Massage practices and rehabilitation clinics need a machine that gives back massage with warmth, so that one therapist can look after several clients. The product is a wheeled cart with a robot arm that carries a treatment head. Staff roll it through ordinary doors to a couch, lock its wheels and run it from a touch screen at the rear of the cart.

The client lies under the moving arm and must be able to stop it by hand. At any stop or loss of mains the head must lift off the client, and the arm must then hold its place. Staff must also be able to free a client without drive power. The cart must not tip with the arm stretched to any side and pressing.

It works indoors at 10 to 30 °C on smooth floors. Massage oil gets on it, and it is wiped down after each client. Nothing outside the arm may catch hair or clothing.

| Target or limit | Value |
|---|---|
| Yearly volume | 200 |
| Parked size, width × length × height | at most 700 × 1,000 × 1,600 mm |
| Mass | at most 120 kg |
| Reach, from the arm's first axis to the treatment surface | at least 800 mm |
| Payload at the tool mounting | 3 kg |
| Downward pressing force | up to 70 N |
| Stroke speed, from 0.3 m reach outwards | at least 0.5 m/s |
| Treatment surface | about 40 °C; at most 50 °C after one fault |
| Gaps between moving arm and cabinet | at least 25 mm (ISO 13854, finger) |
| Tool mounting | ISO 9409-1-50-4-M6 |
| Screen | at least 14 inches, readable standing |
| Mains | 230 V, 600 W |

The designer's answer:

**What the arm and cart must bear**

I set the pressing limit at 80 N, above the 70 N asked. Three cases size the machine.

- Arm stretched level, with a 2 kg head and the 3 kg payload on top. Upper arm, forearm, two wrist joints, head and payload give (1.3 + 1.6 + 0.9 + 0.9 + 1.7 + 2.3) kg m × 9.81 = 85 N m at the shoulder. The masses are estimates.
- Head pressing 80 N far out to one side: the reaction lifts that side of the cart.
- Stop or mains failure while the head is on the client.

**Standing firm on a narrow track**

1. *Four splayed legs.* The castor stems stand 470 × 720 mm apart. With a castor trailing 20 mm inward, the tipping edge is 215 mm from the centre. The weight holds 90 × 9.81 × 0.215 = 190 N m, against 80 × (0.90 + 0.215) = 89 N m. Stems at the cabinet's sides, 260 mm apart, would hold 97 against 81 N m, which is too close.

2. *Weight low down.* The base is a ribbed grey-iron casting with 7 mm walls. Under it hangs a 20 mm steel plate: 0.296 × 0.385 × 0.02 × 7,850 = 18 kg. A welded tube star would be lighter, which is no help here.

**An arm that turns over a sloping shoulder**

3. *First axis leaning 28° forward.* It is square to the cabinet's sloping shoulder, so the gap under the shoulder joint never closes as it turns. With a vertical axis through the same well, the cabinet would rise 94 × tan 28° = 50 mm from there to its flat top, under the turning shoulder joint, and the arm would have to stand that much higher.

4. *Links of 365 and 305 mm.* With 232 mm from the last joint to the studs of the head, the reach is 902 mm. Six axes let the head follow the back at any angle. The last three axes follow one another at 96 mm, so all three wrist joints can share one housing.

5. *Cables inside.* Every joint is hollow. A 5 mm trunk (4 mm from the first wrist joint on) and a 1.2 mm camera coax run through it. Cables clipped outside would catch hair and hold oil.

**Two joint sizes, not one**

6. *Large joints at base, shoulder and elbow; small ones at the wrist.* Large joints throughout would add 3 × 2.1 kg at 0.67 m, or 41 N m, and take the shoulder to 126 N m.

| Axis | Holding need | Rated | Peak |
|---|---|---|---|
| Base | 85 × sin 28° = 40 N m | 87 | 204 |
| Shoulder | 85 N m, head straight out | 87 | 204 |
| Elbow | 35 N m | 87 | 204 |
| Wrist, each | up to 8.5 N m | 10 | 28 |

7. *Strain wave gears, 100 to 1.* The large motor gives 1.25 N m × 100 × 0.7 = 87 N m. A ratio of 50 would give half of that. The large joints turn at 144°/s, which is 0.75 m/s at 0.3 m.

8. *Brakes on the rotors.* They close by springs. The large one holds 1.3 × 100 = 130 N m at the joint, the small one 30 N m.

9. *One crossed roller bearing at each output.* It takes the tilting moment in 13 mm of length (10 mm in a wrist), where a pair of ball bearings would need a longer housing. Each ring stands 0.1 mm proud of its seat, so the clamps grip the bearing first.

10. *The wrist sets the pressing limit.* The head's line passes 96 mm from the first wrist axis: 80 × 0.096 = 7.7 N m. Leaving out the head's weight, which helps, the remaining 2.3 N m allows 2.3 / 0.232 = 10 N of drag on the skin. That is an eighth of the pressing force, which even oiled skin may exceed; where the head drags more, the controller eases off.

11. *Links.* Housings and elbow are A356 castings; arm and forearm are 6061-T6 tube. The forearm is 68 mm across and bored to 63 mm at its ends. The elbow's peak torque bends it there with 204,000 / 8,130 = 25 MPa, before the pin holes. Each spigot has a dowel and ten radial screws.

**A head that feels, warms and lets go**

12. *Force sensor above the coupling.* The outer shell is clamped on the robot side, so only force on the head passes through the sensor. A laminate spacer keeps warmth away from it. A magnetic coupling lets staff change the head without tools.

13. *Heat with two independent limits.* A 20 W foil warms an aluminium dome held at 41 °C. A 43 °C thermostat and a self-holding 48 °C cut-out lie in series with the foil.

**Stopping with a client underneath**

14. *Lift first, then cut.* The red button, the client's hand switch, the force monitor and a mains failure all open one two-channel relay. The controller lifts the head; 0.5 s later two contactors cut motor power and the brakes close. A back-up unit supplies the lift when the mains fail. Cutting power at once would leave the head pressed on the client. A guarded button frees the shoulder and elbow brakes, so the arm can be raised by hand.

**A cabinet that opens from behind**

15. *Welded steel frame, plastic skin.* Posts of 25 × 25 × 2 mm carry two cheeks and a 12 mm arm plate. At 204 N m, each of two M6 foot screws takes 204 / (2 × 0.055) = 1.9 kN. A skin that carried load couldn't be taken off for service.

16. *Three sliding shelves.* They carry supplies, controller and computer. Air enters a slot low in the front and leaves by a 120 mm fan at the rear.

17. *Screen deck.* It holds a 15.6-inch screen, tilted 20° toward the operator.

**Making 200 a year**

- Sand castings: base, joint housings, elbow. Housings and elbow take one core each; bearing and gear seats are machined.
- Turned parts: shafts, flanges, cans, tubes. Seats that must run true are cut or ground in one set-up.
- Moulded ABS: joint caps, 1,200 a year in two sizes, and the deck housing. They need draft and even walls.
- Vacuum-formed ABS: base cover, side panels, deck shell. Their walls lean so the sheet releases.
- Printed PA12: head shell, grille, arm well, slot inserts, cable guides. Printing saves a mould for each.
- Frame: laser-cut plate, sawn tube and angle, welded in a jig.
- Bought: gears, motors, bearings, brakes, sensor, coupling, castors, electrics.

**Order of assembly, and the way back in**

1. Fit castors, ballast and cover to the base; bolt on the welded frame.
2. Fit braking resistor, back-up unit, arm plate, front band and deck.
3. Build the joints. Join the arm from the foot outward, threading coax and trunk; plug in the boards and close the caps.
4. Lower the arm through its well and bolt it from below.
5. Slide in the loaded shelves and wire them.
6. Hook on the side panels and lock them from behind; close the rear panel.

For service, a cap gives access to its drive board. With the board off, the output encoder ring and three tie screws free the whole motor.

**Check against the brief**

- Volume, 200: the processes suit it.
- Parked size: met, about 620 × 900 × 1,400 mm, castors swung out.
- Mass: met on estimate. The specification says 90 kg and the piece estimates add up to 103 kg; to be weighed.
- Reach: met with the head straight out, 902 mm. With the head pointing straight down it is about 780 mm, so there it is missed. The forearm must be 30 mm longer, 780 + 30 = 810 mm, which loads the shoulder more and calls for a new parked pose, as the finger gap does.
- Payload: met on estimate; the arm's parts are to be weighed. A robot's payload includes its tool, so the 2 kg head leaves 1 kg on top. All 3 kg on top of the head would take the shoulder to 85 of its 87 N m with the head straight out, and to about 88 N m with the wrist bent so that its 96 mm offset adds to the lever. Without 2 of those 3 kg it needs 88 − 2/3 × 2.3 × 9.81 = 73 N m, and the longer forearm, with about 7 kg beyond it, would add 7 × 0.03 × 9.81 = 2 N m. The full 3 kg on top of the head, centred 100 mm farther out, would also take the first wrist joint past its 10 N m; peak torque covers such loads only for short spells.
- Pressing force: met while the skin drags by no more than about 10 N. Whether oiled skin stays below that is to be tested; drier skin gets less. If oiled skin drags more, the first wrist joint must be stronger.
- Stroke speed: met for strokes round the first axis, 0.75 m/s at 0.3 m. Strokes straight in and out slow down near full stretch, so there it is missed. Any jointed arm does so as it straightens: would slower strokes there suit you?
- Warmth: held at 41 °C; after one fault the thermostat opens by 44.5 °C. To be tested.
- Finger gap: **missed**. The shoulder joint passes 9 mm above the well, and its cap about 10 mm from the screen deck. The torque monitor stops the arm at about 130 N on a hand under the joint, an estimate to be tested. That is no substitute for the gap: the arm must stand 20 mm higher, 9 + 20 = 29 mm, and the deck move back to leave 25 mm as well. Parked pose and joint ranges have to be worked out with it. From the present pose the shoulder, turned forward alone, swings the folded head into the cabinet's front after about 50°, and only the controller prevents that; a higher arm or a longer forearm merely moves the place where it strikes.
- Tool mounting: met, four M6 on a 50 mm circle, with the 31.5 mm centring bore and 6 mm pin.
- Screen: met, 15.6 inches, its middle 1.04 m above the floor and tilted 20° to a standing operator.
- Mains: 230 V met; 600 W not shown yet, as it rests on a limit in the controller. The drive supply alone can give 600 W, and the controls take 3.5 A × 24 V = 84 W more, so peaks would exceed the figure. The controller therefore holds the drive supply, which also feeds head, brakes and boards, to 430 W, which costs some speed. With both supplies at 88% efficiency, an estimate, the machine then draws (430 + 84) / 0.88 = 584 W. At 85% it would draw 605 W, so the limit must be set from the measured efficiency.
- Tipping: met by a factor of 2.1, on the estimated 90 kg.
- Wheel locks: met, a foot brake on each of the four castors.
- Hair and clothing: no cable lies outside the arm, but a gap of up to 1 mm turns at each joint. Whether it draws in hair must be tested before release.
- Oil and room: the joints have O-rings and lip seals. Whether these keep oil out, and the ABS caps bear oil and cleaner, is to be tested; how warm joints and cabinet run at 30 °C is to be worked out.
- Stop, lift and hold: provided for, to be tested, but **missed** in one case: where the monitor cuts motor power at a joint limit, the arm holds its place but the head doesn't lift off the client by itself.
- Freeing a client without drive power: provided for, not yet shown. At full stretch the arm's weight alone asks 6.4 × 9.81 / 0.90 = 70 N at the head, and the gears' friction, still to be worked out, adds to it. Whether one person can lift that while holding the button at the rear is to be tried.
- Travel limits are in software only; there are no hard stops. Should it fail, the arm could trap someone, so the torque monitor also watches each joint's angle, allows less speed the nearer it is to its limit, and opens both contactors at once, by contacts of its own, if the joint is faster. Only the start button closes them again. In the relay's 0.5 s a large joint at full speed would turn 144 × 0.5 = 72°, and a controller that has lost its limits can't be trusted with the lift; staff then raise the arm with the guarded button. How far a joint runs on while its brake closes is to be tested.

The model that follows has neither the higher arm nor the longer forearm. The finger gaps must be put right, and the joint limits, the turning gaps at the joints and the freeing of a client must pass their tests, before any robot is released. The reach must follow before it meets your brief, and the slower strokes near full stretch and the stop without a lift at a joint limit are for you to accept or refuse.

design.py (build123d, millimetres) builds the pieces and their assembly, and ends with product, the parts list, where each made piece names the folder of its shop programs. Its other words: bodies: what moves as one, the first standing still; joins: how the copies of a body hold; joints: a tree, each at 0 in the pose drawn; couples: gears, screws, belts and cables; rolls: how it runs on the floor; cables: drawn only; order: each copy with the way it comes from, and how far; show: about six seconds of the product at work; along: threaded on before the wire is fixed; yearly: how many are made in a year; spec: the ratings, loads, sizes and flows of such a product; drives: what moves each axis; tools: tool points with their payload. Part 1 of 4:

FILE: design.py
"""Body-care robot: a six-axis arm with a heated massage head, on a wheeled cabinet. The front is -y."""

import functools
import math
from collections import defaultdict
from dataclasses import dataclass
from typing import NamedTuple

from build123d import *


# ---------------------------------------------------------------- fasteners and fits
PITCH = {3: 0.5, 4: 0.7, 5: 0.8, 6: 1, 8: 1.25, 12: 1.75}
CLEAR = {3: 3.4, 4: 4.5, 5: 5.5, 6: 6.6, 8: 9}
CAP_HEAD = {3: 5.5, 4: 7, 5: 8.5, 6: 10, 8: 13}
SUNK_HEAD = {3: 6.8, 4: 9, 8: 18}  # countersinks for ISO 10642
KEY = {3: 2.5, 4: 3, 5: 4, 6: 5, 8: 6}
LEAD_IN = 0.5
EDGE_BREAK = 0.3  # on cut edges that a hand meets
SLIP, BOND = 0.04, 0.05  # on the diameter: a pilot's play, a glue line
PILOT = 0.01  # play of the pilots that centre the three parts of a gear
BEARING_FIT = 0.01  # on the diameter: the grip of a pressed seat, the play of a sliding one
HUB_FIT = 0.03  # grip of the rotor shaft in the wave generator's H6 bore; it bears the gear's thrust
NIP = 0.1  # each ring of an output bearing stands this far proud of its seat, so the screws leave it no float
DOWEL_D, DOWEL_L, DOWEL_IN = 3, 10, 6  # the pins that clock the links, and how deep they are pressed in
FRAME_HOLE = 5.5  # for M4 screws whose pattern is set by the welded frame
CAP_CORD, CUSHION_CORD = 2, 3  # O-rings under a cap and under the head shell; each is squeezed by a fifth

# ---------------------------------------------------------------- base
CASTOR_X, CASTOR_Y, CASTOR_SEAT, CASTOR_BOSS = 235, 360, 124, 40
WHEEL_D, WHEEL_W, WHEEL_GAP, TREAD, TRAIL = 100, 22, 16, 7, 20
STEM_M, STEM_L = 12, 20
STAR = [(105, 288, 60), (236, 398, 20), (272, 362, 20), (168, 170, 200)]  # one leg: x, y, corner radius
BASE_TOP, BASE_DEEP, BASE_WALL, BASE_DRAFT = 200, 27, 7, 1.5
LEG_ROOT, LEG_DROOP = 280, 15  # where, along the diagonal, the legs begin to fall, and how steeply
BOSSES = [(x, y) for x in (-70, 70) for y in (-172, 120)]
BOSS_D, BOSS_NECK = 34, 20
BASE_VENTS = [(x, y) for x in (-110, 110) for y in (-110, 60)]
BALLAST_W, BALLAST_FRONT, BALLAST_BACK, BALLAST_T = 296, -245, 140, 20
BUMPER_W, BUMPER_H, BUMPER_T, BUMPER_Z = 168, 32, 6, 181
COVER_WALL, COVER_SKIRT, COVER_GAP = 1.9, 150, 1.5
COVER_TOP = [(100, 0, 100), (126, 2, 10), (138, 14, 10), (140, 75, 200)]  # x, set back from the end, radius
COVER_FRONT, COVER_BACK = 238, 224
COVER_WINDOW = (180, 240)

# ---------------------------------------------------------------- cabinet skin
FLOOR_Z, CABINET_TOP = 245, 1012
BAND_W, BAND_T, FRONT_Y = 260, 4, -277
SKIN_W = BAND_W - 1  # front band and rear panel, between the edge frames
APEX_Y, CREST_Y, TAIL_Y, BACK_Y = -80, 20, 180, 217
SHOULDER_SLOPE, DECK_SLOPE, BACK_LEAN = 28, 20, 3
CURL_R, SHOULDER_R, APEX_R, CREST_R = 55, 70, 30, 60
BAND_START = -216
INTAKE_W, INTAKE_FROM, INTAKE_TO = 134, 38, 60  # the slot in the curl, and its angles from straight down
WELL_D, WELL_LIP, WELL_DEEP = 148, 160, 18
EDGE_T, EDGE_SHOWS = 8, 9
PANEL_WALL, PANEL_DEEP, FIELD_DEEP, EASE, FIELD_R = 2.7, 24, 14, 1, 5
PANEL_RUNS = [18, 50, 29, 32, 36, 18]  # bevel widths: front, shoulder, top, tail, back, bottom
CREASE = [(220, 935, 5), (-35, 680, 300), (-145, 420, 30), (-330, 420, 5), (-330, 180, 5), (280, 180, 5)]
CREASE_RUN = 16
SLOT_AT, SLOT_L, SLOT_W, SLOT_LEAN, DOT_D, DOT_OFF = (104, 900), 70, 9, 24, 5, 43
DECK_Y, DECK_W, DECK_L, DECK_H, DECK_WALL = 100, 376, 224, 16, 2.7
POD_W, POD_L, POD_H, PEDESTAL_W, PEDESTAL_L, PEDESTAL_H, POD_WALL = 300, 150, 22, 190, 118, 26, 2.5
POD_FILLET = 1.5  # inside each corner of the deck housing; the outside has one wall more
VESA = 100  # VESA MIS-D

# ---------------------------------------------------------------- frame and electrics
FLOOR_T, FLOOR_FRONT, FLOOR_BACK = 6, -215, 214
POST, TUBE_WALL, RAIL, RAIL_T = 25, 2, 20, 4
POST_Y, POST_TOP = (-199.5, 147.5), 880
KEYHOLE_Z, KEYHOLE_D, KEYHOLE_W, PANEL_SLIDE = (330, 790), 10, 6, 8  # a side panel hooks into the posts, and slides back
LUG_Y, LUG_W, LUG_H = (200, 500), 20, 30
LEVELS = (400, 560, 720)
RAIL_FRONT, RAIL_BACK, BLOCK_Y = -252, 160, -242
SHELF_W, SHELF_FRONT, SHELF_BACK, SHELF_T, SHELF_LIP = 200, -208, 158, 2, 18
SHELF_SCREW_Y, RAIL_SCREW_UP = (-170, 110), 11
FRONT_BAY, REAR_BAY = -88, 95
FRONT_FEET = [(x, y) for x in (-25, 25) for y in (-75, 75)]
REAR_FEET = [(x, y) for x in (-58.5, 58.5) for y in (-38.5, 38.5)]
DIN_FEET = [(-80, 0), (80, 0)]
CHEEK_T, BRACE_T, STRIP_T, STRIP_TOP = 5, 2, 5, 690
ARM_PLATE_L, ARM_PLATE_T, ARM_PLATE_SCREWS = 144, 12, (-55, 0, 55)
DECK_PLATE_L = 124
REAR_T, REAR_H, REAR_SCREW_Y = 2, 705, (40, 360, 660)
FAN_Y, FAN_S, FAN_T, FAN_HOLES = 545, 120, 25, 105
INLET_AT, INLET_CUT = (-55, 75), (27.5, 47.5)  # IEC 60320 C14 module
STOP_AT, START_AT, RELEASE_AT, HAND_AT, BUTTON_HOLE = (0, 650), (60, 650), (-60, 650), (0, 440), 22.3
CLIP_AT, CLIP_RISE, SWITCH_D, SWITCH_L = (-75, 430), 17.5, 24, 85  # the client's hand switch, at rest
BACKUP_AT, BACKUP_FEET = (0, -100), [(-72, 0), (72, 0)]
GUARD_D, GUARD_H = 32, 14  # the collar round the release button
STOP_DEEP, START_DEEP, HAND_DEEP, INLET_DEEP = 47, 34, 22, 28
RESISTOR_AT, RESISTOR_FEET, REAR_EARTH_AT = (0, 60), [(-75, 0), (75, 0)], (50, 60)
EARTH_STUDS = [(60, 185), (-5, 195), (-5, 165), (-62, 203)]  # inlet, drive supply, control supply, middle shelf
SHELF_EARTH_AT = (-72, 147)

# ---------------------------------------------------------------- arm
ARM_Y, ARM_Z = -204, 1019  # where axes 1 and 2 cross
ARM_LEAN = SHOULDER_SLOPE  # axis 1 is square to the band, so the gap under the shoulder never closes as it turns
UPPER_ARM, FOREARM = 365, 305
POSE = dict(base=4, shoulder=-55, elbow=139, wrist1=16, wrist2=-91, tool=15)
RING_T, SEAM = 4, 5  # the black clamp ring, and from a housing's end to the next link
FOOT_D, FOOT_H, FOOT_PCD, FOOT_PIN_OFF = 130, 40, 78, 10
BASE_REACH, ARM_REACH, WRIST_REACH = 72, 78, 45  # from a housing's axis to the face of its branch
COLLAR_D, COLLAR_W = 80, 14
UPPER_D, UPPER_BORE = (70, 78), 54  # at the shoulder and at the elbow
FACET_R = (29.5, 38)  # from the axis to a facet, at the shoulder and at the elbow
ELBOW_D, ELBOW_RISE, ELBOW_REACH, ELBOW_WALL = 100, 40, 58, 6
FOREARM_D, FOREARM_WALL, END_RING, END_PLUG = 68, 3, 3, 18
LINK_ANGLES = [a for a in range(30, 360, 30) if a % 180]  # the ten screws of a socket
ZERO_NOTCH, ZERO_ANGLE, ZERO_D = (4, 8), 105, 3  # a gauge in the housing's notch and the link's hole holds an axis while its encoder is zeroed
GAUGE_SLOT, RING_PIN_AT, RING_NOTCH = 6, (0, FOOT_D / 2 - 1.5), (4, 5)  # in the foot ring: the gauge's way to axis 1; the pin that clocks the ring, and its notch
RING_RELIEF = 1.2  # on the diameter: the foot ring's bore clears the flat heads of the foot's screws, and a land below them centres it
CAP_WALL, CAP_DRAFT, LIP_H, CAP_GAP = 2.25, 2, 4, 0.8 * CAP_CORD
CAP_BEVEL, CAP_SUNK = (7, 5), 3.5  # width and height of the cap's bevel; how deep its screws lie
RIDGE_Z, RIDGE_SLANT, RIDGE_H = -18, 25, 1.2
PASSAGE_D = 22
BRAKE_H, BOARD_RISE, BOARD_T, CAP_POST, CAP_RISE = 12, 25, 1.6, 8, 41.5  # all over the rear plate
SLOT_WIDE = 8  # cable slots of the rear plate
SPRING_H, SET_SCREW_L, RING_PITCH = 1.4, 4, 0.5  # wave spring as fitted (3.2 free); the encoder rings' set screw and thread
SNAP_LAND, SNAP_PLAY = 3, 0.1  # the motor can's bore runs on past the front bearing, for its snap ring; the ring's play in the groove
PEG_D = 1.5  # holes for the pin socket that tightens an output encoder ring
TRUNK_RISE, TRUNK_PEGS = 6, 12.5  # the cables' run over a drive board; between the pegs of the trunk's socket
TRUNK_PLUG = (16, 15)  # Molex Nano-Fit 2 x 6, width and length: so much of the board is bare in front of the socket
TRUNK_GRIP, TRUNK_CLIP_T = 0.3, 2.6  # the cable guide's clip: how far it squeezes the trunk, and its thickness
NECK_R = 1.5  # at the foot of an output flange's seal land
COAX_D, COAX_WAY, COAX_TURN = 1.2, 3.2, 30  # the camera's coax; width and direction of its open notch in a drive board's rim
MMCX_D, MMCX_JACK, MMCX_PLUG = 3.5, 10, 8  # the coax parts in every joint, at an MMCX jack and plug
TIE_ANGLE, POST_ANGLE = 30, 90
RATIO = 100

# ---------------------------------------------------------------- head, down the last axis
ISO_D, ISO_H, ISO_PCD, ISO_BORE, ISO_DEEP, ISO_PIN = 63, 6.5, 50, 31.5, 6.2, 6  # ISO 9409-1-50-4-M6
FLANGE_Z = -89
SENSOR_D, SENSOR_H = 70, 26.5
SPACER_END, COUPLING_D, COUPLING_PART, DOME_TOP = -145, 76, -171, -183
SHELL_TOP_D, SHELL_D, SHELL_END, SHELL_BORE, SHELL_SCREW_Z = 78, 93, -160, 86, -140
SEAM_Z, SEAM_W, SEAM_DEEP = -151, 1.2, 0.6  # the groove round the shell, above its rim
CAMERA_X, CAMERA_Z, LENS_D, LENS_PITCH = 52, -118, 8, 20
DOME_D, DOME_END, DOME_FLAT, DOME_ROOM, DOME_FLOOR, DOME_PCD = 92, -228, 44, 58, -213, 67
STUD_D, STUD_PCD, STUD_SHANK, STUD_IN, STUD_OUT = 8, 30, 5, 6, 4.5
HEAD_BOARD_D, HEAD_POSTS, HEAD_RISE, HEAD_BORE = 55, 46, 10, 12
HEAD_WAY, HEATER_PLUG, SHAKER_PLUG = (0, -17, 12), (0, -6.5), (13, -5)  # on the head board: the hole for the leads, and their sockets
HEATER_T, HEATER_H, HEATER_GAP = 0.3, 25, 8  # the foil round the dome's wall, and the gap between its ends
LIMITERS, LIMITER_L, LIMITER_TAB = [(16, 9), (-16, 9)], 12.5, 1.3  # screws of thermostat and cut-out on the dome's floor; from there to their leads
PROBE_AT, PROBE_D, PROBE_L = (2, -17), 3, 10  # the thermistor, sunk in the dome to 5 under its face
COAX_Z, COAX_ANGLE = -126, 45  # where the coax leaves the head spacer
NOTCH_X, NOTCH_D, NOTCH_DEEP = -33.7, 4, 2  # it clocks the shell, and so the camera


class Socket(NamedTuple):
    """The mouth of a link: it takes a spigot, a dowel in its floor, and radial countersunk screws."""
    od: float
    bore: float
    depth: float
    m: int
    setback: float  # of the screws, from the mouth
    dowel: float  # its x


LARGE_SOCKET, TUBE_SOCKET, SMALL_SOCKET = Socket(96, 86, 12, 4, 7, -40), Socket(78, 66, 16, 4, 9, -30), Socket(68, 60, 9, 3, 5, 27)


@dataclass(frozen=True)
class Size:
    """One size of joint, about its axis z; the branch leaves at z = 0, the output looks down."""
    name: str
    d: float
    end: float
    rim: float
    socket: Socket  # that its output flange fits
    roller: tuple  # crossed roller bearing: bore, outside, width
    seal: tuple  # lip seals, each bore, outside, width: at the output,
    shaft_seal: tuple  # between gear and motor,
    tube_seal: tuple  # and between rotor and cable tube
    clamp: float  # thickness of the inner clamp
    ring_pcd: float
    gear: int
    spline: tuple  # outside, width, bolt circle, how deep the screw heads are sunk
    cup: tuple  # outside, height from its foot to the circular spline, boss, boss height, bolt circle, bore
    m: int  # screws of clamp ring and circular spline
    count: int  # screws in the circular spline
    cup_m: int  # the eight screws of the flexspline
    skirt: float  # outside of the motor can's foot
    wall: float  # the can's front wall begins here
    motor: tuple  # outside, stack, length, stator bore, rotor bore
    bearing: tuple  # rotor bearings: name, bore, outside, width
    snap: tuple  # snap ring over the front one: thickness, width, groove
    spring: tuple  # wave spring: outside, bore, thickness
    tube: tuple  # cable tube: outside, bore
    tube_bearing: tuple
    brake: tuple  # outside, bolt circle
    tie_pcd: float
    post_pcd: float
    board_d: float
    cable: float
    rating: tuple  # rated and peak N m, degrees a second
    plug_x: float = 0  # the trunk's socket stands so far aside, for its plug to pass the gate drivers

    room = property(lambda j: j.d - 8)
    face = property(lambda j: j.end - SEAM)
    roller_top = property(lambda j: j.end + j.roller[2])
    flange_top = property(lambda j: j.roller_top - NIP)
    cup_z = property(lambda j: j.roller_top + j.clamp)
    spigot = property(lambda j: j.cup_z + j.cup[3] - 1)  # top of the flexspline's pilot
    seat = property(lambda j: j.cup_z + j.cup[1])
    gland = property(lambda j: j.wall - j.shaft_seal[2])  # underside of the shaft seal
    neck = property(lambda j: j.gland - 0.5)  # the wave generator stops here on the rotor shaft
    ledge = property(lambda j: j.wall + 3)  # the motor can stands here
    front = property(lambda j: j.wall + 1)  # front rotor bearing
    front_top = property(lambda j: j.front + j.bearing[3])
    can_floor = property(lambda j: j.front_top + SNAP_LAND)
    stack = property(lambda j: j.can_floor + 3.5)
    coil = property(lambda j: j.stack - (j.motor[2] - j.motor[1]) / 2)
    coil_top = property(lambda j: j.coil + j.motor[2])
    rear = property(lambda j: j.coil_top + 0.6)  # rear rotor bearing
    rear_top = property(lambda j: j.rear + j.bearing[3])
    can_top = property(lambda j: j.coil_top + 2.5)
    plate = property(lambda j: j.rear_top + SPRING_H)  # top of the rear plate
    hub_top = property(lambda j: j.plate + BRAKE_H + 0.5)  # of the brake's hub
    steady = property(lambda j: j.shaft_end + 0.5)  # the cable tube's bearing
    shaft_end = property(lambda j: j.plate + BRAKE_H + 4)
    board = property(lambda j: j.plate + BOARD_RISE)
    tube_foot = property(lambda j: j.face + 1.5)
    tube_end = property(lambda j: j.board - 2)
    boss = property(lambda j: j.board + BOARD_T + CAP_POST)  # where the cap's bosses end
    top = property(lambda j: j.plate + CAP_RISE)
    hub = property(lambda j: j.bearing[1] + 2.5)  # what bears on a rotor bearing's inner ring
    flat = property(lambda j: j.bearing[1] / 2 - 1.2)  # from the axis to the flats of the rotor shaft
    lead_r = property(lambda j: j.brake[0] / 2 + 3)
    bend = property(lambda j: 3.2 * j.cable)  # the trunk's radius, from the cable tube to its plug
    plug_y = property(lambda j: -j.bend - 6.7)  # the pegs of the trunk's socket on the board
    side_r = property(lambda j: j.room / 2 - j.cable / 2 - 1)  # the trunk climbs here
    trunk_y = property(lambda j: (j.tube[1] - j.cable) / 2 - 0.8)  # it leaves the cable tube here, to swing wide of the guide
    clip_y = property(lambda j: j.trunk_y - j.bend + math.sqrt(j.bend ** 2 - (j.bend - TRUNK_RISE) ** 2))  # and comes up through the board here
    coax_r = property(lambda j: j.board_d / 2 - 2)  # the coax climbs here
    jack_r = property(lambda j: j.tube[1] / 2 + 3.5)  # its jack begins here


LARGE = Size("Large", 106, -52, 52, LARGE_SOCKET, (50, 80, 13), (63, 70, 3), (25, 32, 4), (18, 24, 4), 4, 92, 25, (85, 10, 75, 4), (63, 22, 40, 5, 30, 20), 4, 12, 6, 88.5, -2.5,
             (70, 18, 28, 51, 40), ("6805", 25, 37, 7), (1.5, 2.3, 38.2), (36.6, 30.8, 0.4), (18, 14), ("6703", 17, 23, 4), (56, 49), 92, 84, 92, 5, (87, 204, 144))
SMALL = Size("Small", 75, -46, 36, SMALL_SOCKET, (30, 55, 10), (41, 47, 3), (17, 23, 3), (11, 17, 4), 3, 64, 14, (50, 6, 44, 0), (35, 18.5, 23, 3, 17, 12), 3, 8, 3, 55, -5,
             (50, 8, 16, 35, 26), ("6803", 17, 26, 5), (1.2, 1.75, 26.8), (25.6, 21.4, 0.3), (11, 8), ("6700", 10, 15, 4), (44, 38), 60, 59, 67, 4, (10, 28, 180), 2.5)


class Casting(NamedTuple):
    """A joint housing: its joint, and the length, root diameter and mouth of its branch."""
    j: Size
    reach: float
    root: float
    socket: Socket


BASE_HOUSING = Casting(LARGE, BASE_REACH, LARGE_SOCKET.od, LARGE_SOCKET)
ARM_HOUSING = Casting(LARGE, ARM_REACH, LARGE_SOCKET.od, TUBE_SOCKET)
WRIST_HOUSING = Casting(SMALL, WRIST_REACH, SMALL_SOCKET.od, SMALL_SOCKET)

# ================================================================ features that many pieces share
UP, DOWN = (Align.CENTER, Align.CENTER, Align.MIN), (Align.CENTER, Align.CENTER, Align.MAX)
FLIP = Rot(180, 0, 0)


def tan(degrees):
    return math.tan(math.radians(degrees))


class Holes(NamedTuple):
    """Holes of one kind. Each place is a mouth, with z pointing out of the material."""
    places: list
    d: float
    depth: float
    kind: str = "drill"  # or tap, ream
    through: bool = True
    sink: float = 0  # countersink

    core = property(lambda h: round(h.d - PITCH[h.d], 1))
    drilled = property(lambda h: h.depth + 3 * PITCH[h.d])


def circle_of(pcd, count, z=0, start=0, down=False):
    return [Rot(0, 0, start + 360 * k / count) * Pos(pcd / 2, 0, z) * Rot(180 * down, 0, 0) for k in range(count)]


def round_about(d, z, angles=range(30, 360, 60)):
    """Radial places on a cylinder."""
    return [Rot(0, 0, a) * Pos(d / 2, 0, z) * Rot(0, 90, 0) for a in angles]


def spots(points, z=0, down=False):
    return [Pos(x, y, z) * Rot(180 * down, 0, 0) for x, y in points]


def drill(*sets):
    for h in sets:
        if h.sink:
            with Locations(*[p * Pos(0, 0, 0.2) for p in h.places]):
                Cone(h.d / 2 - 0.2, h.sink / 2 + 0.2, (h.sink - h.d) / 2 + 0.4, align=DOWN, mode=Mode.SUBTRACT)
        with Locations(*h.places):
            Cylinder(h.d / 2, h.depth, align=DOWN, mode=Mode.SUBTRACT)
            if h.kind == "tap" and not h.through:
                Cylinder(h.core / 2, h.drilled, align=DOWN, mode=Mode.SUBTRACT)


def disc(d, low, high, mode=Mode.ADD, at=Location()):
    with Locations(at * Pos(0, 0, low)):
        Cylinder(d / 2, high - low, align=UP, mode=mode)


def bore(d, low, high, at=Location()):
    disc(d, low, high, Mode.SUBTRACT, at)


def lead_in(d, at):
    with Locations(at):
        Cone(d / 2, d / 2 + LEAD_IN, LEAD_IN, align=DOWN, mode=Mode.SUBTRACT)


def block(w, l, low, high, x=0, y=0, mode=Mode.ADD):
    with Locations((x, y, low)):
        Box(w, l, high - low, align=UP, mode=mode)


def broken(d, z, size=LEAD_IN):
    """A chamfered corner of a turned section, whose corners are (diameter, z)."""
    return d, z, "chamfer", size


def rounded(d, z, radius):
    return d, z, "fillet", radius


def section(corners):
    with BuildSketch(Plane.XZ) as half:
        with BuildLine():
            Polyline(*[(c[0] / 2, c[1]) for c in corners], close=True)
        make_face()
        for d, z, how, size in (c for c in corners if len(c) > 2):
            (chamfer if how == "chamfer" else fillet)(half.vertices().sort_by_distance((d / 2, z, 0))[0], size)
    return half.sketch


def rim(corners):
    """A closed wire through corners (x, y, z, radius as seen from above)."""
    points, arcs = [Vector(c[:3]) for c in corners], []
    for k, p in enumerate(points):
        legs = [q - p for q in (points[k - 1], points[(k + 1) % len(points)])]
        flat = [Vector(v.X, v.Y) for v in legs]
        half = math.radians(180 - flat[0].get_angle(flat[1])) / 2
        a, b = (p + v * (corners[k][3] * math.tan(half) / f.length) for v, f in zip(legs, flat))
        arcs.append(Edge.make_bezier(a, p, b, weights=[1, math.cos(half), 1]))
    return Wire([e for a, b in zip(arcs, arcs[1:] + arcs[:1]) for e in (a, Edge.make_line(a @ 1, b @ 0))])


def inset(corners, by, least=3):
    """Anticlockwise corners (x, y, radius), moved in by one distance, or by one for each side after a corner."""
    by, out = by if isinstance(by, list) else [by] * len(corners), []
    for k, (x, y, r) in enumerate(corners):
        u, v = (Vector(x, y) - Vector(corners[k - 1][:2])).normalized(), (Vector(corners[(k + 1) % len(corners)][:2]) - Vector(x, y)).normalized()
        turn = u.cross(v).Z
        p = Vector(x, y) + (v * by[k - 1] - u * by[k]) / turn
        out.append((p.X, p.Y, max(r - math.copysign(1, turn) * min(by[k - 1], by[k], key=abs), least)))
    return out


def level(corners, z):
    return [(x, y, z, r) for x, y, r in corners]


def oblong(w, l, r):
    return [(-w / 2, -l / 2, r), (w / 2, -l / 2, r), (w / 2, l / 2, r), (-w / 2, l / 2, r)]


def faceted(*rings):
    return Solid.make_loft([rim(ring) for ring in rings], ruled=True)


def tray(corners, runs, depth, wall=0.0, below=0.0):
    """A bevelled body on z = 0; with wall, the room inside it, drawn on down by below."""
    across = [wall * math.hypot(r, depth) / depth for r in runs]
    top, foot = inset(corners, runs, 6), level(inset(corners, across), 0)
    if wall:
        roof = level(inset(top, [a - wall * r / depth for a, r in zip(across, runs)]), depth - wall)
        return faceted([[a + (a - b) * below / (depth - wall) for a, b in zip(*pair)] for pair in zip(foot, roof)], roof)
    return faceted(foot, level(inset(top, [-r * EASE / depth for r in runs]), depth - EASE), level(inset(top, 1.2 * EASE), depth))


def outline(corners):
    with BuildSketch() as flat:
        Polygon(*[c[:2] for c in corners], align=None)
        for x, y, r in corners:
            fillet(flat.vertices().sort_by_distance((x, y, 0))[0], r)
    return flat.sketch


def socket_holes(s, at, sunk=0, zeroed=True):
    """For the screws and the dowel; zeroed: the socket takes a joint's output, and has the hole for the gauge."""
    radial = lambda angles: [at * p for p in round_about(s.od + 2 * sunk, -s.setback, angles)]
    wall = (s.od - s.bore) / 2 + sunk + 1
    return [Holes(radial(LINK_ANGLES), CLEAR[s.m], wall, sink=SUNK_HEAD[s.m] + 2 * sunk), Holes([at * Pos(s.dowel, 0, -s.depth)], DOWEL_D + 0.05, DOWEL_L - DOWEL_IN + 1, "ream", False),
            *[Holes(radial([ZERO_ANGLE]), ZERO_D, wall)] * zeroed]


def spigot_holes(s, at, inner, short=0):
    """Of a spigot that goes down into the socket whose mouth is at at, and ends so far short of its floor."""
    return [Holes([at * p for p in round_about(s.bore, -s.setback, LINK_ANGLES)], s.m, (s.bore - inner) / 2 + 1, "tap"),
            Holes([at * Pos(s.dowel, 0, short - s.depth) * FLIP], DOWEL_D, DOWEL_IN, "ream", False)]


def dowels(holes):
    """The places of the pins that are pressed into these holes."""
    return [p * Pos(0, 0, -h.depth) for h in holes if h.kind == "ream" for p in h.places]


def cut_socket(s, at):
    bore(s.bore, -s.depth, 0, at)
    lead_in(s.bore, at)


def branch_at(reach):
    return Pos(reach, 0, 0) * Rot(0, 90, 0)


# ================================================================ standard parts
def make_screw(kind, m, length):
    tip = 0.12 * m
    head = {"ISO4762": [(m, 0), (CAP_HEAD[m], 0), broken(CAP_HEAD[m], m, 0.1 * m), (0, m)],
            "ISO7380": [(m, 0), (1.9 * m, 0), (1.9 * m, 0.1 * m), (1.55 * m, 0.38 * m), (m, 0.55 * m), (0, 0.55 * m)],
            "ISO10642": [(m, -0.62 * m), (2.24 * m, 0), (0, 0)]}[kind]
    with BuildPart() as screw:
        revolve(section([(0, -length), broken(m, -length, tip), *head]), Axis.Z)
        with BuildSketch(Plane.XY.offset(head[-1][1])):
            RegularPolygon(KEY[m] / 2 * (1 if kind == "ISO4762" else 0.8), 6, major_radius=False)
        extrude(amount=-0.4 * m, mode=Mode.SUBTRACT)
    return screw.part


def make_ring(od, hole, height):
    with BuildPart() as ring:
        disc(od, 0, height)
        bore(hole, 0, height)
    return ring.part


def make_insert():
    with BuildPart() as insert:
        disc(5, -6, 0)
        bore(4, -6, 0)
    return insert.part


def make_pin(d, length):
    with BuildPart() as pin:
        disc(d, 0, length)
        chamfer(pin.edges().filter_by(GeomType.CIRCLE), d / 10)
    return pin.part


def make_o_ring(d, cord):
    with BuildPart() as ring:
        Torus((d + cord) / 2, cord / 2)
    return ring.part


def make_lip_seal(seal):
    d, od, width = seal
    with BuildPart() as ring:  # its lip as it sits on the shaft; the open side, at +z, faces the grease
        revolve(section([(d + 1.2, 0), broken(od, 0, 0.3), broken(od, width, 0.3), (od - 2, width), (od - 2, 1), (d + 2.4, 1), (d + 1.4, width - 0.2), (d, width - 0.6),
                         (d, width - 1)]), Axis.Z)
    return ring.part


def make_wave_spring(spring):
    od, hole, thick = spring
    wave = lambda d: Edge.make_spline([(d / 2 * math.cos(a), d / 2 * math.sin(a), (SPRING_H - thick) / 2 * (1 + math.cos(3 * a))) for a in map(math.radians, range(0, 360, 10))], periodic=True)
    with BuildPart() as washer:
        extrude(Face.make_surface_from_curves(wave(hole), wave(od)), amount=thick, dir=(0, 0, 1))
    return washer.part


def make_snap_ring(snap):
    thick, wide, groove = snap
    with BuildPart() as ring:  # type SB: it has no lugs, so it touches the bearing's outer ring only
        disc(groove, 0, thick)
        bore(groove - 2 * wide, 0, thick)
        block(groove / 2, 2 * wide, 0, thick, groove / 2, mode=Mode.SUBTRACT)
    return ring.part


def make_coax_jack():
    with BuildPart() as jack:
        revolve(section([(0, 0), (2.2, 0), (2.2, 3), broken(MMCX_D, 3, 0.3), (MMCX_D, MMCX_JACK), (2.4, MMCX_JACK), (2.4, MMCX_JACK - 3), (0, MMCX_JACK - 3)]), Axis.Z)
    return jack.part


def make_coax_plug():
    with BuildPart() as plug:
        revolve(section([(0, -3), broken(2.4, -3, 0.3), (2.4, 0), (MMCX_D, 0), broken(MMCX_D, MMCX_PLUG - 3, 0.3), (2.2, MMCX_PLUG - 3), (2.2, MMCX_PLUG), (0, MMCX_PLUG)]), Axis.Z)
    return plug.part


def make_set_screw():
    with BuildPart() as screw:
        revolve(section([(0, -SET_SCREW_L), broken(3, -SET_SCREW_L, 0.36), (3, 0), (0, 0)]), Axis.Z)
        with BuildSketch():
            RegularPolygon(0.75, 6, major_radius=False)
        extrude(amount=-1.5, mode=Mode.SUBTRACT)
    return screw.part


def make_keyhole_stud():
    with BuildPart() as stud:  # DIN 923
        revolve(section([(0, -6), broken(4, -6), (4, 0), (5.5, 0), (5.5, 2.5), (8.5, 2.5), broken(8.5, 4.9), (0, 4.9)]), Axis.Z)
        block(1, 9, 3.7, 4.9, mode=Mode.SUBTRACT)
    return stud.part


CLINCH_HOLE = 5.4


def make_clinch_nut():
    with BuildPart() as nut:
        disc(7.9, 0, 2)
        disc(CLINCH_HOLE, -0.9, 0)
        bore(4, -0.9, 2)
    return nut.part


STANDOFF_STUD, STANDOFF_HOLE = 6, {CAP_POST: 6, HEAD_RISE: 7.5, BOARD_RISE: 7.5}


def make_standoff(length):
    with BuildPart() as post:
        with BuildSketch():
            RegularPolygon(2.75, 6, major_radius=False, rotation=30)
        extrude(amount=length)
        disc(3, -STANDOFF_STUD, 0)
        bore(3, length - STANDOFF_HOLE[length], length)
    return post.part


def ball_track(bearing, off):
    """The balls and their groove, drawn as a ridge in the outer ring."""
    _, d, od, width = bearing
    land, floor = d + 0.32 * (od - d) + off, d + 0.22 * (od - d) + off
    return [(land, 0.35 * width), (floor, 0.45 * width), (floor, 0.55 * width), (land, 0.65 * width)]


def make_bearing_inner(bearing):
    _, d, od, width = bearing
    track = ball_track(bearing, 0)
    with BuildPart() as ring:
        revolve(section([(d, 0), (track[0][0], 0), *track, (track[0][0], width), (d, width)]), Axis.Z)
    return ring.part


def make_bearing_outer(bearing):
    _, d, od, width = bearing
    track, shield = ball_track(bearing, 0.2), od - 0.32 * (od - d)
    with BuildPart() as ring:
        revolve(section([(track[0][0], 0.3), (shield, 0.3), (shield, 0), broken(od, 0, 0.3), broken(od, width, 0.3), (shield, width), (shield, width - 0.3),
                         (track[0][0], width - 0.3), *track[::-1]]), Axis.Z)
    return ring.part


# ================================================================ bought parts of a joint, all but the end winding in the joint's frame
def roller_track(j, off):
    pitch, mid, half = j.seal[0] + 1.2 + off, j.end + j.roller[2] / 2, 0.27 * j.roller[2]
    return [(pitch, j.end), (pitch, mid - half), (pitch + 2 * half, mid), (pitch, mid + half), (pitch, j.roller_top)]


def make_roller_outer(j):
    with BuildPart() as ring:
        revolve(section([*roller_track(j, 0.4), broken(j.roller[1], j.roller_top), broken(j.roller[1], j.end)]), Axis.Z)
    return ring.part


def make_roller_inner(j):
    with BuildPart() as ring:  # the rollers are drawn as a ridge
        revolve(section([*roller_track(j, 0), broken(j.roller[0], j.roller_top), broken(j.roller[0], j.end)]), Axis.Z)
    return ring.part


def spline_screws(j):
    return circle_of(j.spline[2], j.count, j.seat + j.spline[1] - j.spline[3], 180 / j.count)


def cup_screws(j, z):
    return circle_of(j.cup[4], 8, z)


def make_circular_spline(j):
    od, width, _, sunk = j.spline
    with BuildPart() as ring:
        revolve(section([(j.cup[0] + 0.3, j.seat), broken(od, j.seat), broken(od, j.seat + width), (j.cup[0] + 0.3, j.seat + width)]), Axis.Z)
        drill(Holes(spline_screws(j), j.m + 0.5, width))
        if sunk:
            drill(Holes([p * Pos(0, 0, sunk) for p in spline_screws(j)], CAP_HEAD[j.m] + 0.5, sunk))
    return ring.part


def make_flexspline(j):
    d, _, boss, high, _, hole = j.cup
    mouth, low = j.seat + j.spline[1], j.cup_z
    with BuildPart() as cup:
        revolve(section([(hole, low), (boss, low), (boss, low + 0.4), rounded(d, low + 0.4, 2), (d, mouth), (d - 1.2, mouth),
                         rounded(d - 1.2, low + 1, 1.4), (boss, low + 1), (boss, low + high), (hole, low + high)]), Axis.Z)
        drill(Holes(cup_screws(j, low + high), CLEAR[j.cup_m], high))
    return cup.part


def hub_flat(j, low, high):
    block(1, 0.38 * j.hub, low, high, j.flat + SLIP + 0.5)


def make_wave_generator(j):
    d, top, (_, seal, width) = j.cup[0] - 1.4, j.seat + j.spline[1], j.tube_seal
    with BuildPart() as plug:  # the groove is where the balls of its thin bearing run; its hub is made to order, with a seat for the tube seal
        revolve(section([(0, j.seat - width), broken(seal + 5, j.seat - width), (seal + 5, j.seat), (d, j.seat), (d, top), (0.92 * d, top), (0.92 * d, top - 2), (0.82 * d, top - 2),
                         (0.82 * d, top), (0, top)]), Axis.Z)
        bore(j.shaft_seal[1] + 7, j.neck, top + 1)
        bore(j.bearing[1] - 1, j.seat, top)
        bore(seal, j.seat - width, j.seat)
        hub_flat(j, j.seat, j.neck)
    return plug.part


def make_stator(j):
    od, stack, _, hole, _ = j.motor
    with BuildPart() as iron:
        disc(od, j.stack, j.stack + stack)
        bore(hole, j.stack, j.stack + stack)
        with Locations(*circle_of(hole, 18, j.stack)):
            Box(2.4, 1.2, stack, align=UP, mode=Mode.SUBTRACT)
    return iron.part


def make_end_winding(j):
    od, stack, length, hole, _ = j.motor
    high = (length - stack) / 2
    with BuildPart() as coils:
        revolve(section([(hole + 2.6, 0), (od - 4, 0), broken(od - 4, high, 1.2), broken(hole + 2.6, high, 1.2)]), Axis.Z)
    return coils.part


def make_rotor(j):
    _, stack, _, hole, shaft = j.motor
    with BuildPart() as magnets:
        disc(hole - 1.2, j.stack - 2, j.stack + stack + 2)
        bore(shaft, j.stack - 2, j.stack + stack + 2)
        with Locations(*circle_of(hole - 1.2, 20, j.stack - 2)):
            Box(3, 0.5, stack + 4, align=UP, mode=Mode.SUBTRACT)
    return magnets.part


def brake_screws(j, z):
    return circle_of(j.brake[1], 3, z, POST_ANGLE)


def make_brake_body(j):
    z, room = j.plate, j.brake[1] - 5
    with BuildPart() as body:  # friction plate below the disc, armature and coil above it
        revolve(section([(j.hub + 1, z), (j.brake[0], z), broken(j.brake[0], z + BRAKE_H), (j.hub + 1, z + BRAKE_H),
                         (j.hub + 1, z + 3.6), (room, z + 3.6), (room, z + 1.4), (j.hub + 1, z + 1.4)]), Axis.Z)
        drill(Holes(brake_screws(j, z + BRAKE_H), CLEAR[3], BRAKE_H))
    return body.part


def brake_splines(j, play):
    """The section of the brake's hub, larger all round by play."""
    with BuildSketch() as hub:
        Circle(j.hub / 2 + play)
        with PolarLocations(j.hub / 2, 12):
            Rectangle(1.2 - 2 * play, 1.6 - 2 * play, mode=Mode.SUBTRACT)
    return hub.sketch


def make_brake_hub(j):
    with BuildPart() as hub:
        extrude(Pos(0, 0, j.rear_top) * brake_splines(j, 0), j.hub_top - j.rear_top)
        bore(j.bearing[1] - 1, j.rear_top, j.hub_top)
        hub_flat(j, j.rear_top, j.hub_top)
    return hub.part


def make_brake_disc(j):
    with BuildPart() as rotor:  # drawn released; it slides on the hub's splines, so the armature grips it on both faces
        disc(j.brake[1] - 6, j.plate + 1.5, j.plate + 3.5)
        extrude(Pos(0, 0, j.plate) * brake_splines(j, SLIP / 2), BRAKE_H, mode=Mode.SUBTRACT)
    return rotor.part


def set_screw_hole(j):
    return Holes(round_about(2 * (j.flat + SET_SCREW_L), j.hub_top + 2, [0]), 3, SET_SCREW_L, "tap")


def make_motor_encoder_ring(j):
    race = j.tube_bearing[2]
    with BuildPart() as ring:  # its set screw bears on the shaft's flat; the cable tube's bearing slides in its hub
        disc(2 * (j.flat + SET_SCREW_L), j.hub_top, j.tube_end)
        disc(race + 14, j.tube_end - 3.5, j.tube_end)
        bore(j.bearing[1] - 1, j.hub_top, j.steady - 0.2)
        bore(race + BEARING_FIT, j.steady - 0.2, j.tube_end)
        bore(race + 5, j.tube_end - 2.5, j.tube_end)
        hub_flat(j, j.hub_top, j.shaft_end)
        drill(set_screw_hole(j))
    return ring.part


def make_output_encoder_ring(j):
    with BuildPart() as ring:  # it screws onto the cable tube, and clamps the inner ring of its bearing; a hollow pin socket turns it by four holes inside its track
        disc(j.tube_bearing[1] + 1.5, j.tube_end - 2.5, j.tube_end)
        disc(j.tube_bearing[2] + 3.5, j.tube_end - 2, j.tube_end)
        bore(j.tube_bearing[1], j.tube_end - 2.5, j.tube_end)
        drill(Holes(circle_of(j.tube_bearing[1] + 2 * PEG_D, 4, j.tube_end, 45), PEG_D, 2))
    return ring.part


def make_cable_liner(j):
    with BuildPart() as liner:  # its flange is caught between the cable tube and the output flange
        disc(j.tube[1] - 0.2, j.face - 2, j.tube_end)
        disc(j.tube_bearing[1] - 0.3, j.face + 1, j.tube_foot)
        bore(j.tube[1] - 1, j.face - 2, j.tube_end)
    return liner.part


def board_hole(j):
    return j.tube[1] + 3


def make_encoder_reader(j):
    with BuildPart() as reader:
        block(10, 9, j.board - 1.5, j.board, 0, board_hole(j) / 2 + 5)
    return reader.part


# ================================================================ made pieces of a joint, all but the drive board in the joint's frame
def housing_steps(j):
    """Bores from the cap end and from the output end: diameter, floor. One bore centres both circular spline and motor can."""
    return ([(j.room, j.ledge), (j.spline[0] + PILOT, j.seat), (j.cup[0] + 3, j.roller_top + 1)],
            [(j.roller[1], j.roller_top), (j.seal[0] + 5, j.roller_top + 1)])


def branch_steps(c):
    """Bores behind a branch's socket: diameter, depth from its face, z of the centre."""
    hollow = [(c.socket.bore - 12, c.reach - c.j.d / 2 - 1, 0)] if c.j is LARGE else []
    return [*hollow, (PASSAGE_D, c.reach - c.j.room / 2 + 3, c.j.ledge + 0.5 + PASSAGE_D / 2)]


def ring_screws(j, z):
    return circle_of(j.ring_pcd, 6, z, down=True)


def tie_screws(j, z):
    return circle_of(j.tie_pcd, 3, z, TIE_ANGLE)


def housing_holes(j):
    """Tapped holes from the cap end, and from the output end."""
    seats = [Pos(p.position.X, p.position.Y, j.seat) for p in spline_screws(j)]
    return ([Holes(seats, j.m, 4 * j.m - 4.5, "tap", False), Holes(tie_screws(j, j.ledge), 3, 10.5, "tap", False)],
            [Holes(ring_screws(j, j.end), j.m, 2 * j.m + 1.5, "tap", False)])


def branch_holes(c):
    return socket_holes(c.socket, branch_at(c.reach), zeroed=c.socket is not TUBE_SOCKET)


@functools.cache
def housing_body(c):
    j, s = c.j, c.socket
    neck = [(s.od, c.reach - s.depth)] if c.root > s.od else []
    with BuildPart() as body:
        disc(j.d, j.end, j.rim, at=Rot(0, 0, 180))
        revolve(Rot(0, 90, 0) * section([(0, 0), (c.root, 0), *neck, (s.od, c.reach), (0, c.reach)]), Axis.X)
        fillet([e for e in body.edges() if e.geom_type == GeomType.BSPLINE], 3)
        if j is SMALL:  # the ridge that runs slantwise round a wrist joint
            for r, rise in ((j.d / 2 - 1, -5), (j.d / 2 + RIDGE_H, 0), (j.d / 2 - 1, 5)):
                with BuildSketch(Plane(Pos(0, 0, RIDGE_Z + rise) * Rot(0, -RIDGE_SLANT, 0))):
                    Ellipse(r * math.hypot(1, tan(RIDGE_SLANT)), r)
            loft(ruled=True)
    return body.part


def make_housing(c):
    j = c.j
    upper, lower = housing_steps(j)
    with BuildPart() as housing:
        add(housing_body(c))
        disc(j.d - 5, j.rim, j.rim + LIP_H)  # centres the cap
        for d, floor in upper:
            bore(d, floor, j.rim + LIP_H)
        for d, floor in lower:
            bore(d, j.end, floor)
        lead_in(upper[1][0], Pos(0, 0, j.ledge))
        lead_in(lower[0][0], Pos(0, 0, j.end) * FLIP)
        cut_socket(c.socket, branch_at(c.reach))
        for d, depth, z in branch_steps(c):
            bore(d, -depth, 0, Pos(0, 0, z) * branch_at(c.reach))
        bore(ZERO_NOTCH[0], j.end, j.end + ZERO_NOTCH[1], Pos(0, -j.d / 2, 0))
        drill(*sum(housing_holes(j), []), *branch_holes(c))
    return housing.part


def clamp_ring_section(j):
    (d, od, width), low = j.seal, j.end - RING_T
    floor = j.end - 0.2 - width  # of the seal's gland
    return [broken(od, j.end, 0.3), (j.roller[1] - 1, j.end), (j.roller[1], j.end - NIP), broken(j.d, j.end - NIP), broken(j.d, low), broken(d + 1, low, 0.3), (d + 1, floor), (od, floor)]


def clamp_ring_holes(j):
    return [Holes(ring_screws(j, j.end - RING_T), CLEAR[j.m], RING_T, sink=SUNK_HEAD[j.m])]


def make_clamp_ring(j):
    with BuildPart() as ring:
        revolve(section(clamp_ring_section(j)), Axis.Z)
        drill(*clamp_ring_holes(j))
    return ring.part


def output_flange_section(j):
    s, tube, pilot, land = j.socket, j.tube_bearing[1] + BOND, j.cup[5] - PILOT, j.seal[0]
    return [(tube, j.spigot), broken(pilot, j.spigot, 0.3), (pilot, j.flange_top), broken(j.roller[0], j.flange_top), (j.roller[0], j.end), broken(land, j.end), rounded(land, j.face, NECK_R),
            broken(s.bore - SLIP, j.face), broken(s.bore - SLIP, j.face - s.depth), broken(land - 3, j.face - s.depth),
            (land - 3, j.face - 2), broken(j.tube[1] + 1, j.face - 2, 0.3), (j.tube[1] + 1, j.face + 1), (tube, j.face + 1)]


def output_flange_holes(j):
    return [Holes(cup_screws(j, j.flange_top), j.cup_m, 2 * j.cup_m + 1.5, "tap", False), *spigot_holes(j.socket, Pos(0, 0, j.face), j.seal[0] - 3)]


def make_output_flange(j):
    with BuildPart() as flange:
        revolve(section(output_flange_section(j)), Axis.Z)
        drill(*output_flange_holes(j))
    return flange.part


def inner_clamp_section(j):
    hole, od = j.cup[5] + 0.2, j.seal[0] - 4
    return [broken(hole, j.cup_z, 0.3), broken(od, j.cup_z), broken(od, j.roller_top), broken(hole, j.roller_top, 0.3)]


def inner_clamp_holes(j):
    return [Holes(cup_screws(j, j.cup_z), CLEAR[j.cup_m], j.cup_z - j.roller_top)]


def make_inner_clamp(j):
    with BuildPart() as plate:
        revolve(section(inner_clamp_section(j)), Axis.Z)
        drill(*inner_clamp_holes(j))
    return plate.part


def cable_tube_section(j, unground=0):
    od, hole, end = j.tube[0] + unground, j.tube[1], j.tube_bearing[1] - BEARING_FIT
    return [(hole, j.tube_end), broken(end, j.tube_end, 0.3), (end, j.steady), broken(od, j.steady, 0.2 + unground / 2), (od, j.spigot), (end, j.spigot), broken(end, j.tube_foot, 0.3), (hole, j.tube_foot)]


def make_cable_tube(j):
    with BuildPart() as tube:
        revolve(section(cable_tube_section(j)), Axis.Z)
    return tube.part


def rotor_shaft_section(j, unground=0):
    _, d, _, width = j.bearing
    hole, end, seat, magnet = j.tube[0] + 1, d - 1 - SLIP, d + BEARING_FIT + unground, j.motor[4] - SLIP
    nose = d - 1 + HUB_FIT + unground  # the wave generator is pressed on here
    low, high = j.stack - 2, j.stack + j.motor[1] + 2
    return [(hole, j.shaft_end), broken(end, j.shaft_end), (end, j.rear + width), broken(seat, j.rear + width, 0.3), (seat, j.rear), (j.hub, j.rear), (j.hub, high),
            broken(magnet, high), (magnet, low), (magnet + 3, low), (magnet + 3, low - 1), (j.hub, low - 1), (j.hub, j.front + width), (seat, j.front + width),
            broken(seat, j.neck, 0.2), (nose, j.neck), broken(nose, j.seat), (hole, j.seat)]


def shaft_flats(j):
    return [(j.seat, j.neck), (j.rear_top, j.shaft_end)]


def make_rotor_shaft(j):
    with BuildPart() as shaft:
        revolve(section(rotor_shaft_section(j)), Axis.Z)
        for low, high in shaft_flats(j):  # they drive the wave generator, the brake's hub and the encoder ring
            block(4, j.hub, low, high, j.flat + 2, mode=Mode.SUBTRACT)
    return shaft.part


def motor_can_section(j):
    od, race, floor, seal = j.motor[0], j.bearing[2] - BEARING_FIT, j.can_floor, j.shaft_seal[1]
    foot = [(od + 5, j.ledge + 3), broken(j.skirt, j.ledge + 3)] if j.skirt > od + 5 else []
    return [broken(od + BOND, j.can_top), broken(od + 5, j.can_top), *foot, (j.skirt, j.ledge), (j.spline[0], j.ledge), broken(j.spline[0], j.wall), (seal + 5, j.wall),
            broken(seal + 5, j.gland), broken(seal, j.gland, 0.3), (seal, j.wall), (seal - 2, j.wall), (seal - 2, j.front), (race, j.front), broken(race, floor), (od - 2, floor),
            (od - 2, j.stack), (od + BOND, j.stack)]


def snap_groove(j):
    """Diameter, from, to. In a hard stop the gear thrusts the rotor toward the cap with up to 164 N (43 N in a wrist): the snap ring bears that, and the inner ring's press fit holds 450 N."""
    return j.snap[2], j.front_top, j.front_top + j.snap[0] + SNAP_PLAY


def winding_recess(j):
    """Bore, outside, floor."""
    return j.motor[3] + 1, j.motor[0] - 2, j.coil - 1


def make_motor_can(j):
    hole, od, floor = winding_recess(j)
    with BuildPart() as can:  # its foot is bedded in flange sealant
        revolve(section(motor_can_section(j)), Axis.Z)
        bore(*snap_groove(j))
        revolve(section([(hole, floor), (od, floor), (od, j.can_floor), (hole, j.can_floor)]), Axis.Z, mode=Mode.SUBTRACT)
    return can.part


def rear_plate_section(j):
    """The rear bearing slides in its bore, under a wave spring; the front one, between a shoulder and a snap ring, locates the rotor both ways."""
    race, od, low = j.bearing[2] + BEARING_FIT, j.room - 0.6, j.coil_top + 1
    return [broken(race, j.plate, 0.3), broken(od, j.plate), broken(od, j.can_top), (j.motor[0], j.can_top), broken(j.motor[0], low), broken(race, low)]


def posts(j, z):
    return circle_of(j.post_pcd, 3, z, POST_ANGLE)


def rear_plate_holes(j):
    return [Holes(tie_screws(j, j.plate), CLEAR[3], j.plate - j.can_top), Holes(brake_screws(j, j.plate), 3, j.plate - j.coil_top - 1, "tap"),
            Holes(posts(j, j.plate), 3, j.plate - j.can_top, "tap")]


def rear_plate_slots(j):
    """Round ends of the slots for the trunk and for the motor leads."""
    return [j.side_r + 0.5, -j.lead_r + 2]


def make_rear_plate(j):
    with BuildPart() as plate:
        revolve(section(rear_plate_section(j)), Axis.Z)
        drill(*rear_plate_holes(j))
        with BuildSketch(Plane.XY.offset(j.rear)):
            for x in rear_plate_slots(j):
                SlotCenterPoint((2 * x, 0), (x, 0), SLOT_WIDE)
        extrude(amount=j.plate - j.rear, mode=Mode.SUBTRACT)
    return plate.part


COAX_RUN = Rot(0, 0, COAX_TURN)


def make_drive_board(j):
    with BuildPart() as board:
        disc(j.board_d, 0, BOARD_T)
        bore(board_hole(j), 0, BOARD_T)
        with BuildSketch(Plane(COAX_RUN)):
            SlotCenterPoint((j.board_d / 2, 0), (j.coax_r, 0), COAX_WAY)
        extrude(amount=BOARD_T, mode=Mode.SUBTRACT)
        drill(Holes(posts(j, BOARD_T), 3.2, BOARD_T), Holes(spots([(j.plug_x + side * TRUNK_PEGS / 2, j.plug_y) for side in (-1, 1)], BOARD_T), 1.7, BOARD_T))
    return board.part


def jack_at(j):
    return COAX_RUN * Pos(j.jack_r, 0, j.board + BOARD_T + TRUNK_RISE) * Rot(0, 90, 0)

def make_cable_guide(j):
    top, hole, mouth, wide = j.board + BOARD_T, board_hole(j), j.tube[1] + 0.4, j.cable + 3
    root, tip, across, axis = hole / 2 - 0.5, j.jack_r + MMCX_JACK - 1, MMCX_D + 1.8, top + TRUNK_RISE
    jaws = j.clip_y + 0.35 * j.cable
    with BuildPart() as guide:  # it lines the board's hole; its clip lies in that hole, under the plug's way, and keeps the trunk's twist from the plug
        block(wide, hole, top - TRUNK_CLIP_T, top, 0, jaws - hole / 2)
        disc(hole - 0.2, top - TRUNK_CLIP_T, top, Mode.INTERSECT)
        with Locations(Pos(0, j.trunk_y - j.bend, axis - j.bend) * Rot(0, 90, 0)):
            Torus(j.bend, (j.cable - TRUNK_GRIP) / 2, mode=Mode.SUBTRACT)
        revolve(section([(mouth, j.board), (hole - 0.2, j.board), (hole - 0.2, top), (hole + 1.6, top), (hole + 1.6, top + 1.2), rounded(mouth, top + 1.2, 1.2)]), Axis.Z)
        block(2 * hole, hole, top, top + 1.2, 0, -hole / 2, Mode.SUBTRACT)  # no collar on the plug's side
        with Locations(COAX_RUN):  # a bracket reaches over the board's parts; the coax jack snaps between its jaws
            block(1.5, across, top, top + 2.2, root + 0.75)
            block(tip - root, across, top + 2.2, top + 3.4, (root + tip) / 2)
            block(5, across, top + 3.4, axis + 1, tip - 2.5)
            for side in (-1, 1):
                block(5, 1.2, top + 3.4, axis, tip - 2.5, side * (MMCX_D / 2 - 0.6), Mode.SUBTRACT)
        bore(MMCX_D, 3, MMCX_JACK, jack_at(j))
    return guide.part


def cap_sections(j):
    """The cap's outside, and the room in it."""
    low, (wide, high) = j.rim + CAP_GAP, CAP_BEVEL
    neck = j.d - 2 * tan(CAP_DRAFT) * (j.top - high - low)
    return [[(0, low), (j.d - 2 * wall, low), rounded(neck - 2 * wall, j.top - high - wall / 2, 5 - wall), rounded(neck - 2 * wide - 0.6 * wall, j.top - wall, 5 - wall), (0, j.top - wall)]
            for wall in (0, CAP_WALL)]


def cap_hollow(j):
    with BuildPart() as hollow:
        revolve(section(cap_sections(j)[1]), Axis.Z)
        with Locations(*posts(j, j.boss)):
            Cone(4.6, 5.6, j.top - j.boss, align=UP, mode=Mode.SUBTRACT)
        if j is LARGE:  # in the small cap the bosses run into the wall
            fillet(hollow.edges(Select.NEW), 0.8)
    return hollow.part


def make_cap(j):
    seat = j.top - CAP_SUNK
    with BuildPart() as cap:
        revolve(section(cap_sections(j)[0]), Axis.Z)
        add(cap_hollow(j), mode=Mode.SUBTRACT)
        drill(Holes(posts(j, seat), CLEAR[3], seat - j.boss, sink=SUNK_HEAD[3]), Holes(posts(j, j.top), SUNK_HEAD[3] + 0.4, CAP_SUNK - 0.2))
    return cap.part


# ================================================================ links
FOOT_Z = LARGE.face - FOOT_H
FOOT_PINS = [(-FOOT_PIN_OFF, y) for y in (-FOOT_PCD / 2, FOOT_PCD / 2)]
FOOT_BORE = 60


def foot_section():
    s, top = LARGE_SOCKET, LARGE.face
    return [broken(s.bore, top), broken(s.od, top), broken(s.od, FOOT_Z, 1), broken(FOOT_BORE, FOOT_Z), (FOOT_BORE, top - s.depth), (s.bore, top - s.depth)]


def foot_side_holes():
    return socket_holes(LARGE_SOCKET, Pos(0, 0, LARGE.face))


def foot_holes():
    return [Holes(circle_of(FOOT_PCD, 4, FOOT_Z, 45, True), 6, 15, "tap", False), Holes(spots(FOOT_PINS, FOOT_Z, True), 5.05, 6, "ream", False)]


def make_foot():
    with BuildPart() as foot:
        revolve(section(foot_section()), Axis.Z)
        drill(*foot_holes(), *foot_side_holes())
    return foot.part


def foot_ring_section():
    hole, top = LARGE_SOCKET.od + 0.2, LARGE.face + 0.5
    relief, land = LARGE_SOCKET.od + RING_RELIEF, LARGE.face - LARGE_SOCKET.depth
    return [broken(relief, top), (hole + 7, top), rounded(FOOT_D, top - 13, 8), broken(FOOT_D, FOOT_Z), broken(FOOT_D - 6, FOOT_Z), (FOOT_D - 6, top - 15), (hole, top - 15),
            (hole, land - LEAD_IN), (relief, land)]


GAUGE_FLOOR = LARGE.face - LARGE_SOCKET.setback - GAUGE_SLOT / 2


def make_foot_ring():
    with BuildPart() as ring:  # it hides the screws of the foot; a slot at the back lays the hole for the gauge open
        revolve(section(foot_ring_section()), Axis.Z)
        with Locations(Rot(0, 0, ZERO_ANGLE)):
            block(FOOT_D / 2, GAUGE_SLOT, GAUGE_FLOOR, LARGE.end, FOOT_D / 2, mode=Mode.SUBTRACT)
        block(RING_NOTCH[0], 10, FOOT_Z, FOOT_Z + RING_NOTCH[1], *RING_PIN_AT, Mode.SUBTRACT)
    return ring.part


UPPER_L = UPPER_ARM - 2 * ARM_REACH  # between the two branches


def upper_arm_section():
    s, pilot = TUBE_SOCKET, TUBE_SOCKET.bore - SLIP
    return [(UPPER_BORE, UPPER_L + s.depth - 0.5), broken(pilot, UPPER_L + s.depth - 0.5), (pilot, UPPER_L - COLLAR_W), (UPPER_D[1], UPPER_L - COLLAR_W),
            (UPPER_D[0], COLLAR_W), (pilot, COLLAR_W), broken(pilot, 0.5 - s.depth), (UPPER_BORE, 0.5 - s.depth)]


def upper_arm_holes():
    return [h for at in (Location(), Pos(0, 0, UPPER_L) * FLIP) for h in spigot_holes(TUBE_SOCKET, at, UPPER_BORE, 0.5)]


FACET_Z = (COLLAR_W + 10, UPPER_L - COLLAR_W - 6)
FACET_ANGLES, FACET_RUN_OUT = (-45, 45), 10


def make_upper_arm():
    with BuildPart() as arm:
        revolve(section(upper_arm_section()), Axis.Z)
        for angle in FACET_ANGLES:
            with BuildSketch(Plane.XZ.rotated((0, 0, angle))):
                with Locations(*[(r + FACET_RUN_OUT, z) for r, z in zip(FACET_R, FACET_Z)]):
                    Circle(FACET_RUN_OUT)
                make_hull()
            extrude(amount=UPPER_D[1] / 2, both=True, mode=Mode.SUBTRACT)
        drill(*upper_arm_holes())
    return arm.part


def collar_section():
    return [broken(TUBE_SOCKET.bore + SLIP, COLLAR_W), broken(COLLAR_D, COLLAR_W, 1), broken(COLLAR_D, 0, 1), broken(TUBE_SOCKET.bore + SLIP, 0)]


def make_collar():
    with BuildPart() as collar:
        revolve(section(collar_section()), Axis.Z)
    return collar.part


ELBOW_NECK, ELBOW_PASSAGE = LARGE_SOCKET.bore - 12, SMALL_SOCKET.bore - 12


@functools.cache
def elbow_body():
    with BuildPart() as body:
        with BuildSketch(Plane.XZ):
            with BuildLine():
                RadiusArc((0, -ELBOW_D / 2), (-ELBOW_D / 2, 0), ELBOW_D / 2)
                TangentArc((-ELBOW_D / 2, 0), (-LARGE_SOCKET.od / 2, ELBOW_RISE), tangent=(0, 1))
                Polyline((-LARGE_SOCKET.od / 2, ELBOW_RISE), (0, ELBOW_RISE), (0, -ELBOW_D / 2))
            make_face()
        revolve(axis=Axis.Z)
        revolve(Rot(0, 90, 0) * section([(0, 0), (SMALL_SOCKET.od, 0), (SMALL_SOCKET.od, ELBOW_REACH), (0, ELBOW_REACH)]), Axis.X)
        fillet([e for e in body.edges() if e.geom_type == GeomType.BSPLINE], 3)
    return body.part


@functools.cache
def elbow_room():
    inside = ELBOW_D - 2 * ELBOW_WALL
    with BuildPart() as room:
        Sphere(inside / 2, rotation=(0, 0, 180))
        disc(ELBOW_NECK, 0, ELBOW_RISE, at=Rot(0, 0, 180))
        disc(ELBOW_PASSAGE, -ELBOW_REACH + 10, 0, at=branch_at(ELBOW_REACH))
    return room.part


def elbow_holes():
    return socket_holes(LARGE_SOCKET, Pos(0, 0, ELBOW_RISE), 1) + socket_holes(SMALL_SOCKET, branch_at(ELBOW_REACH), zeroed=False)


def make_elbow():
    with BuildPart() as elbow:
        add(elbow_body())
        add(elbow_room(), mode=Mode.SUBTRACT)
        cut_socket(LARGE_SOCKET, Pos(0, 0, ELBOW_RISE))
        cut_socket(SMALL_SOCKET, branch_at(ELBOW_REACH))
        drill(*elbow_holes())
    return elbow.part


FOREARM_L = FOREARM - ELBOW_REACH - WRIST_REACH - 2 * END_RING
END_BORE, END_SEAT = 48, 63


def cross_pin_holes(z, d, depth):
    """Two pins through the tube clock each of its ends, and back up the glue."""
    return Holes(round_about(d, z, (0, 180)), DOWEL_D, depth, "ream")
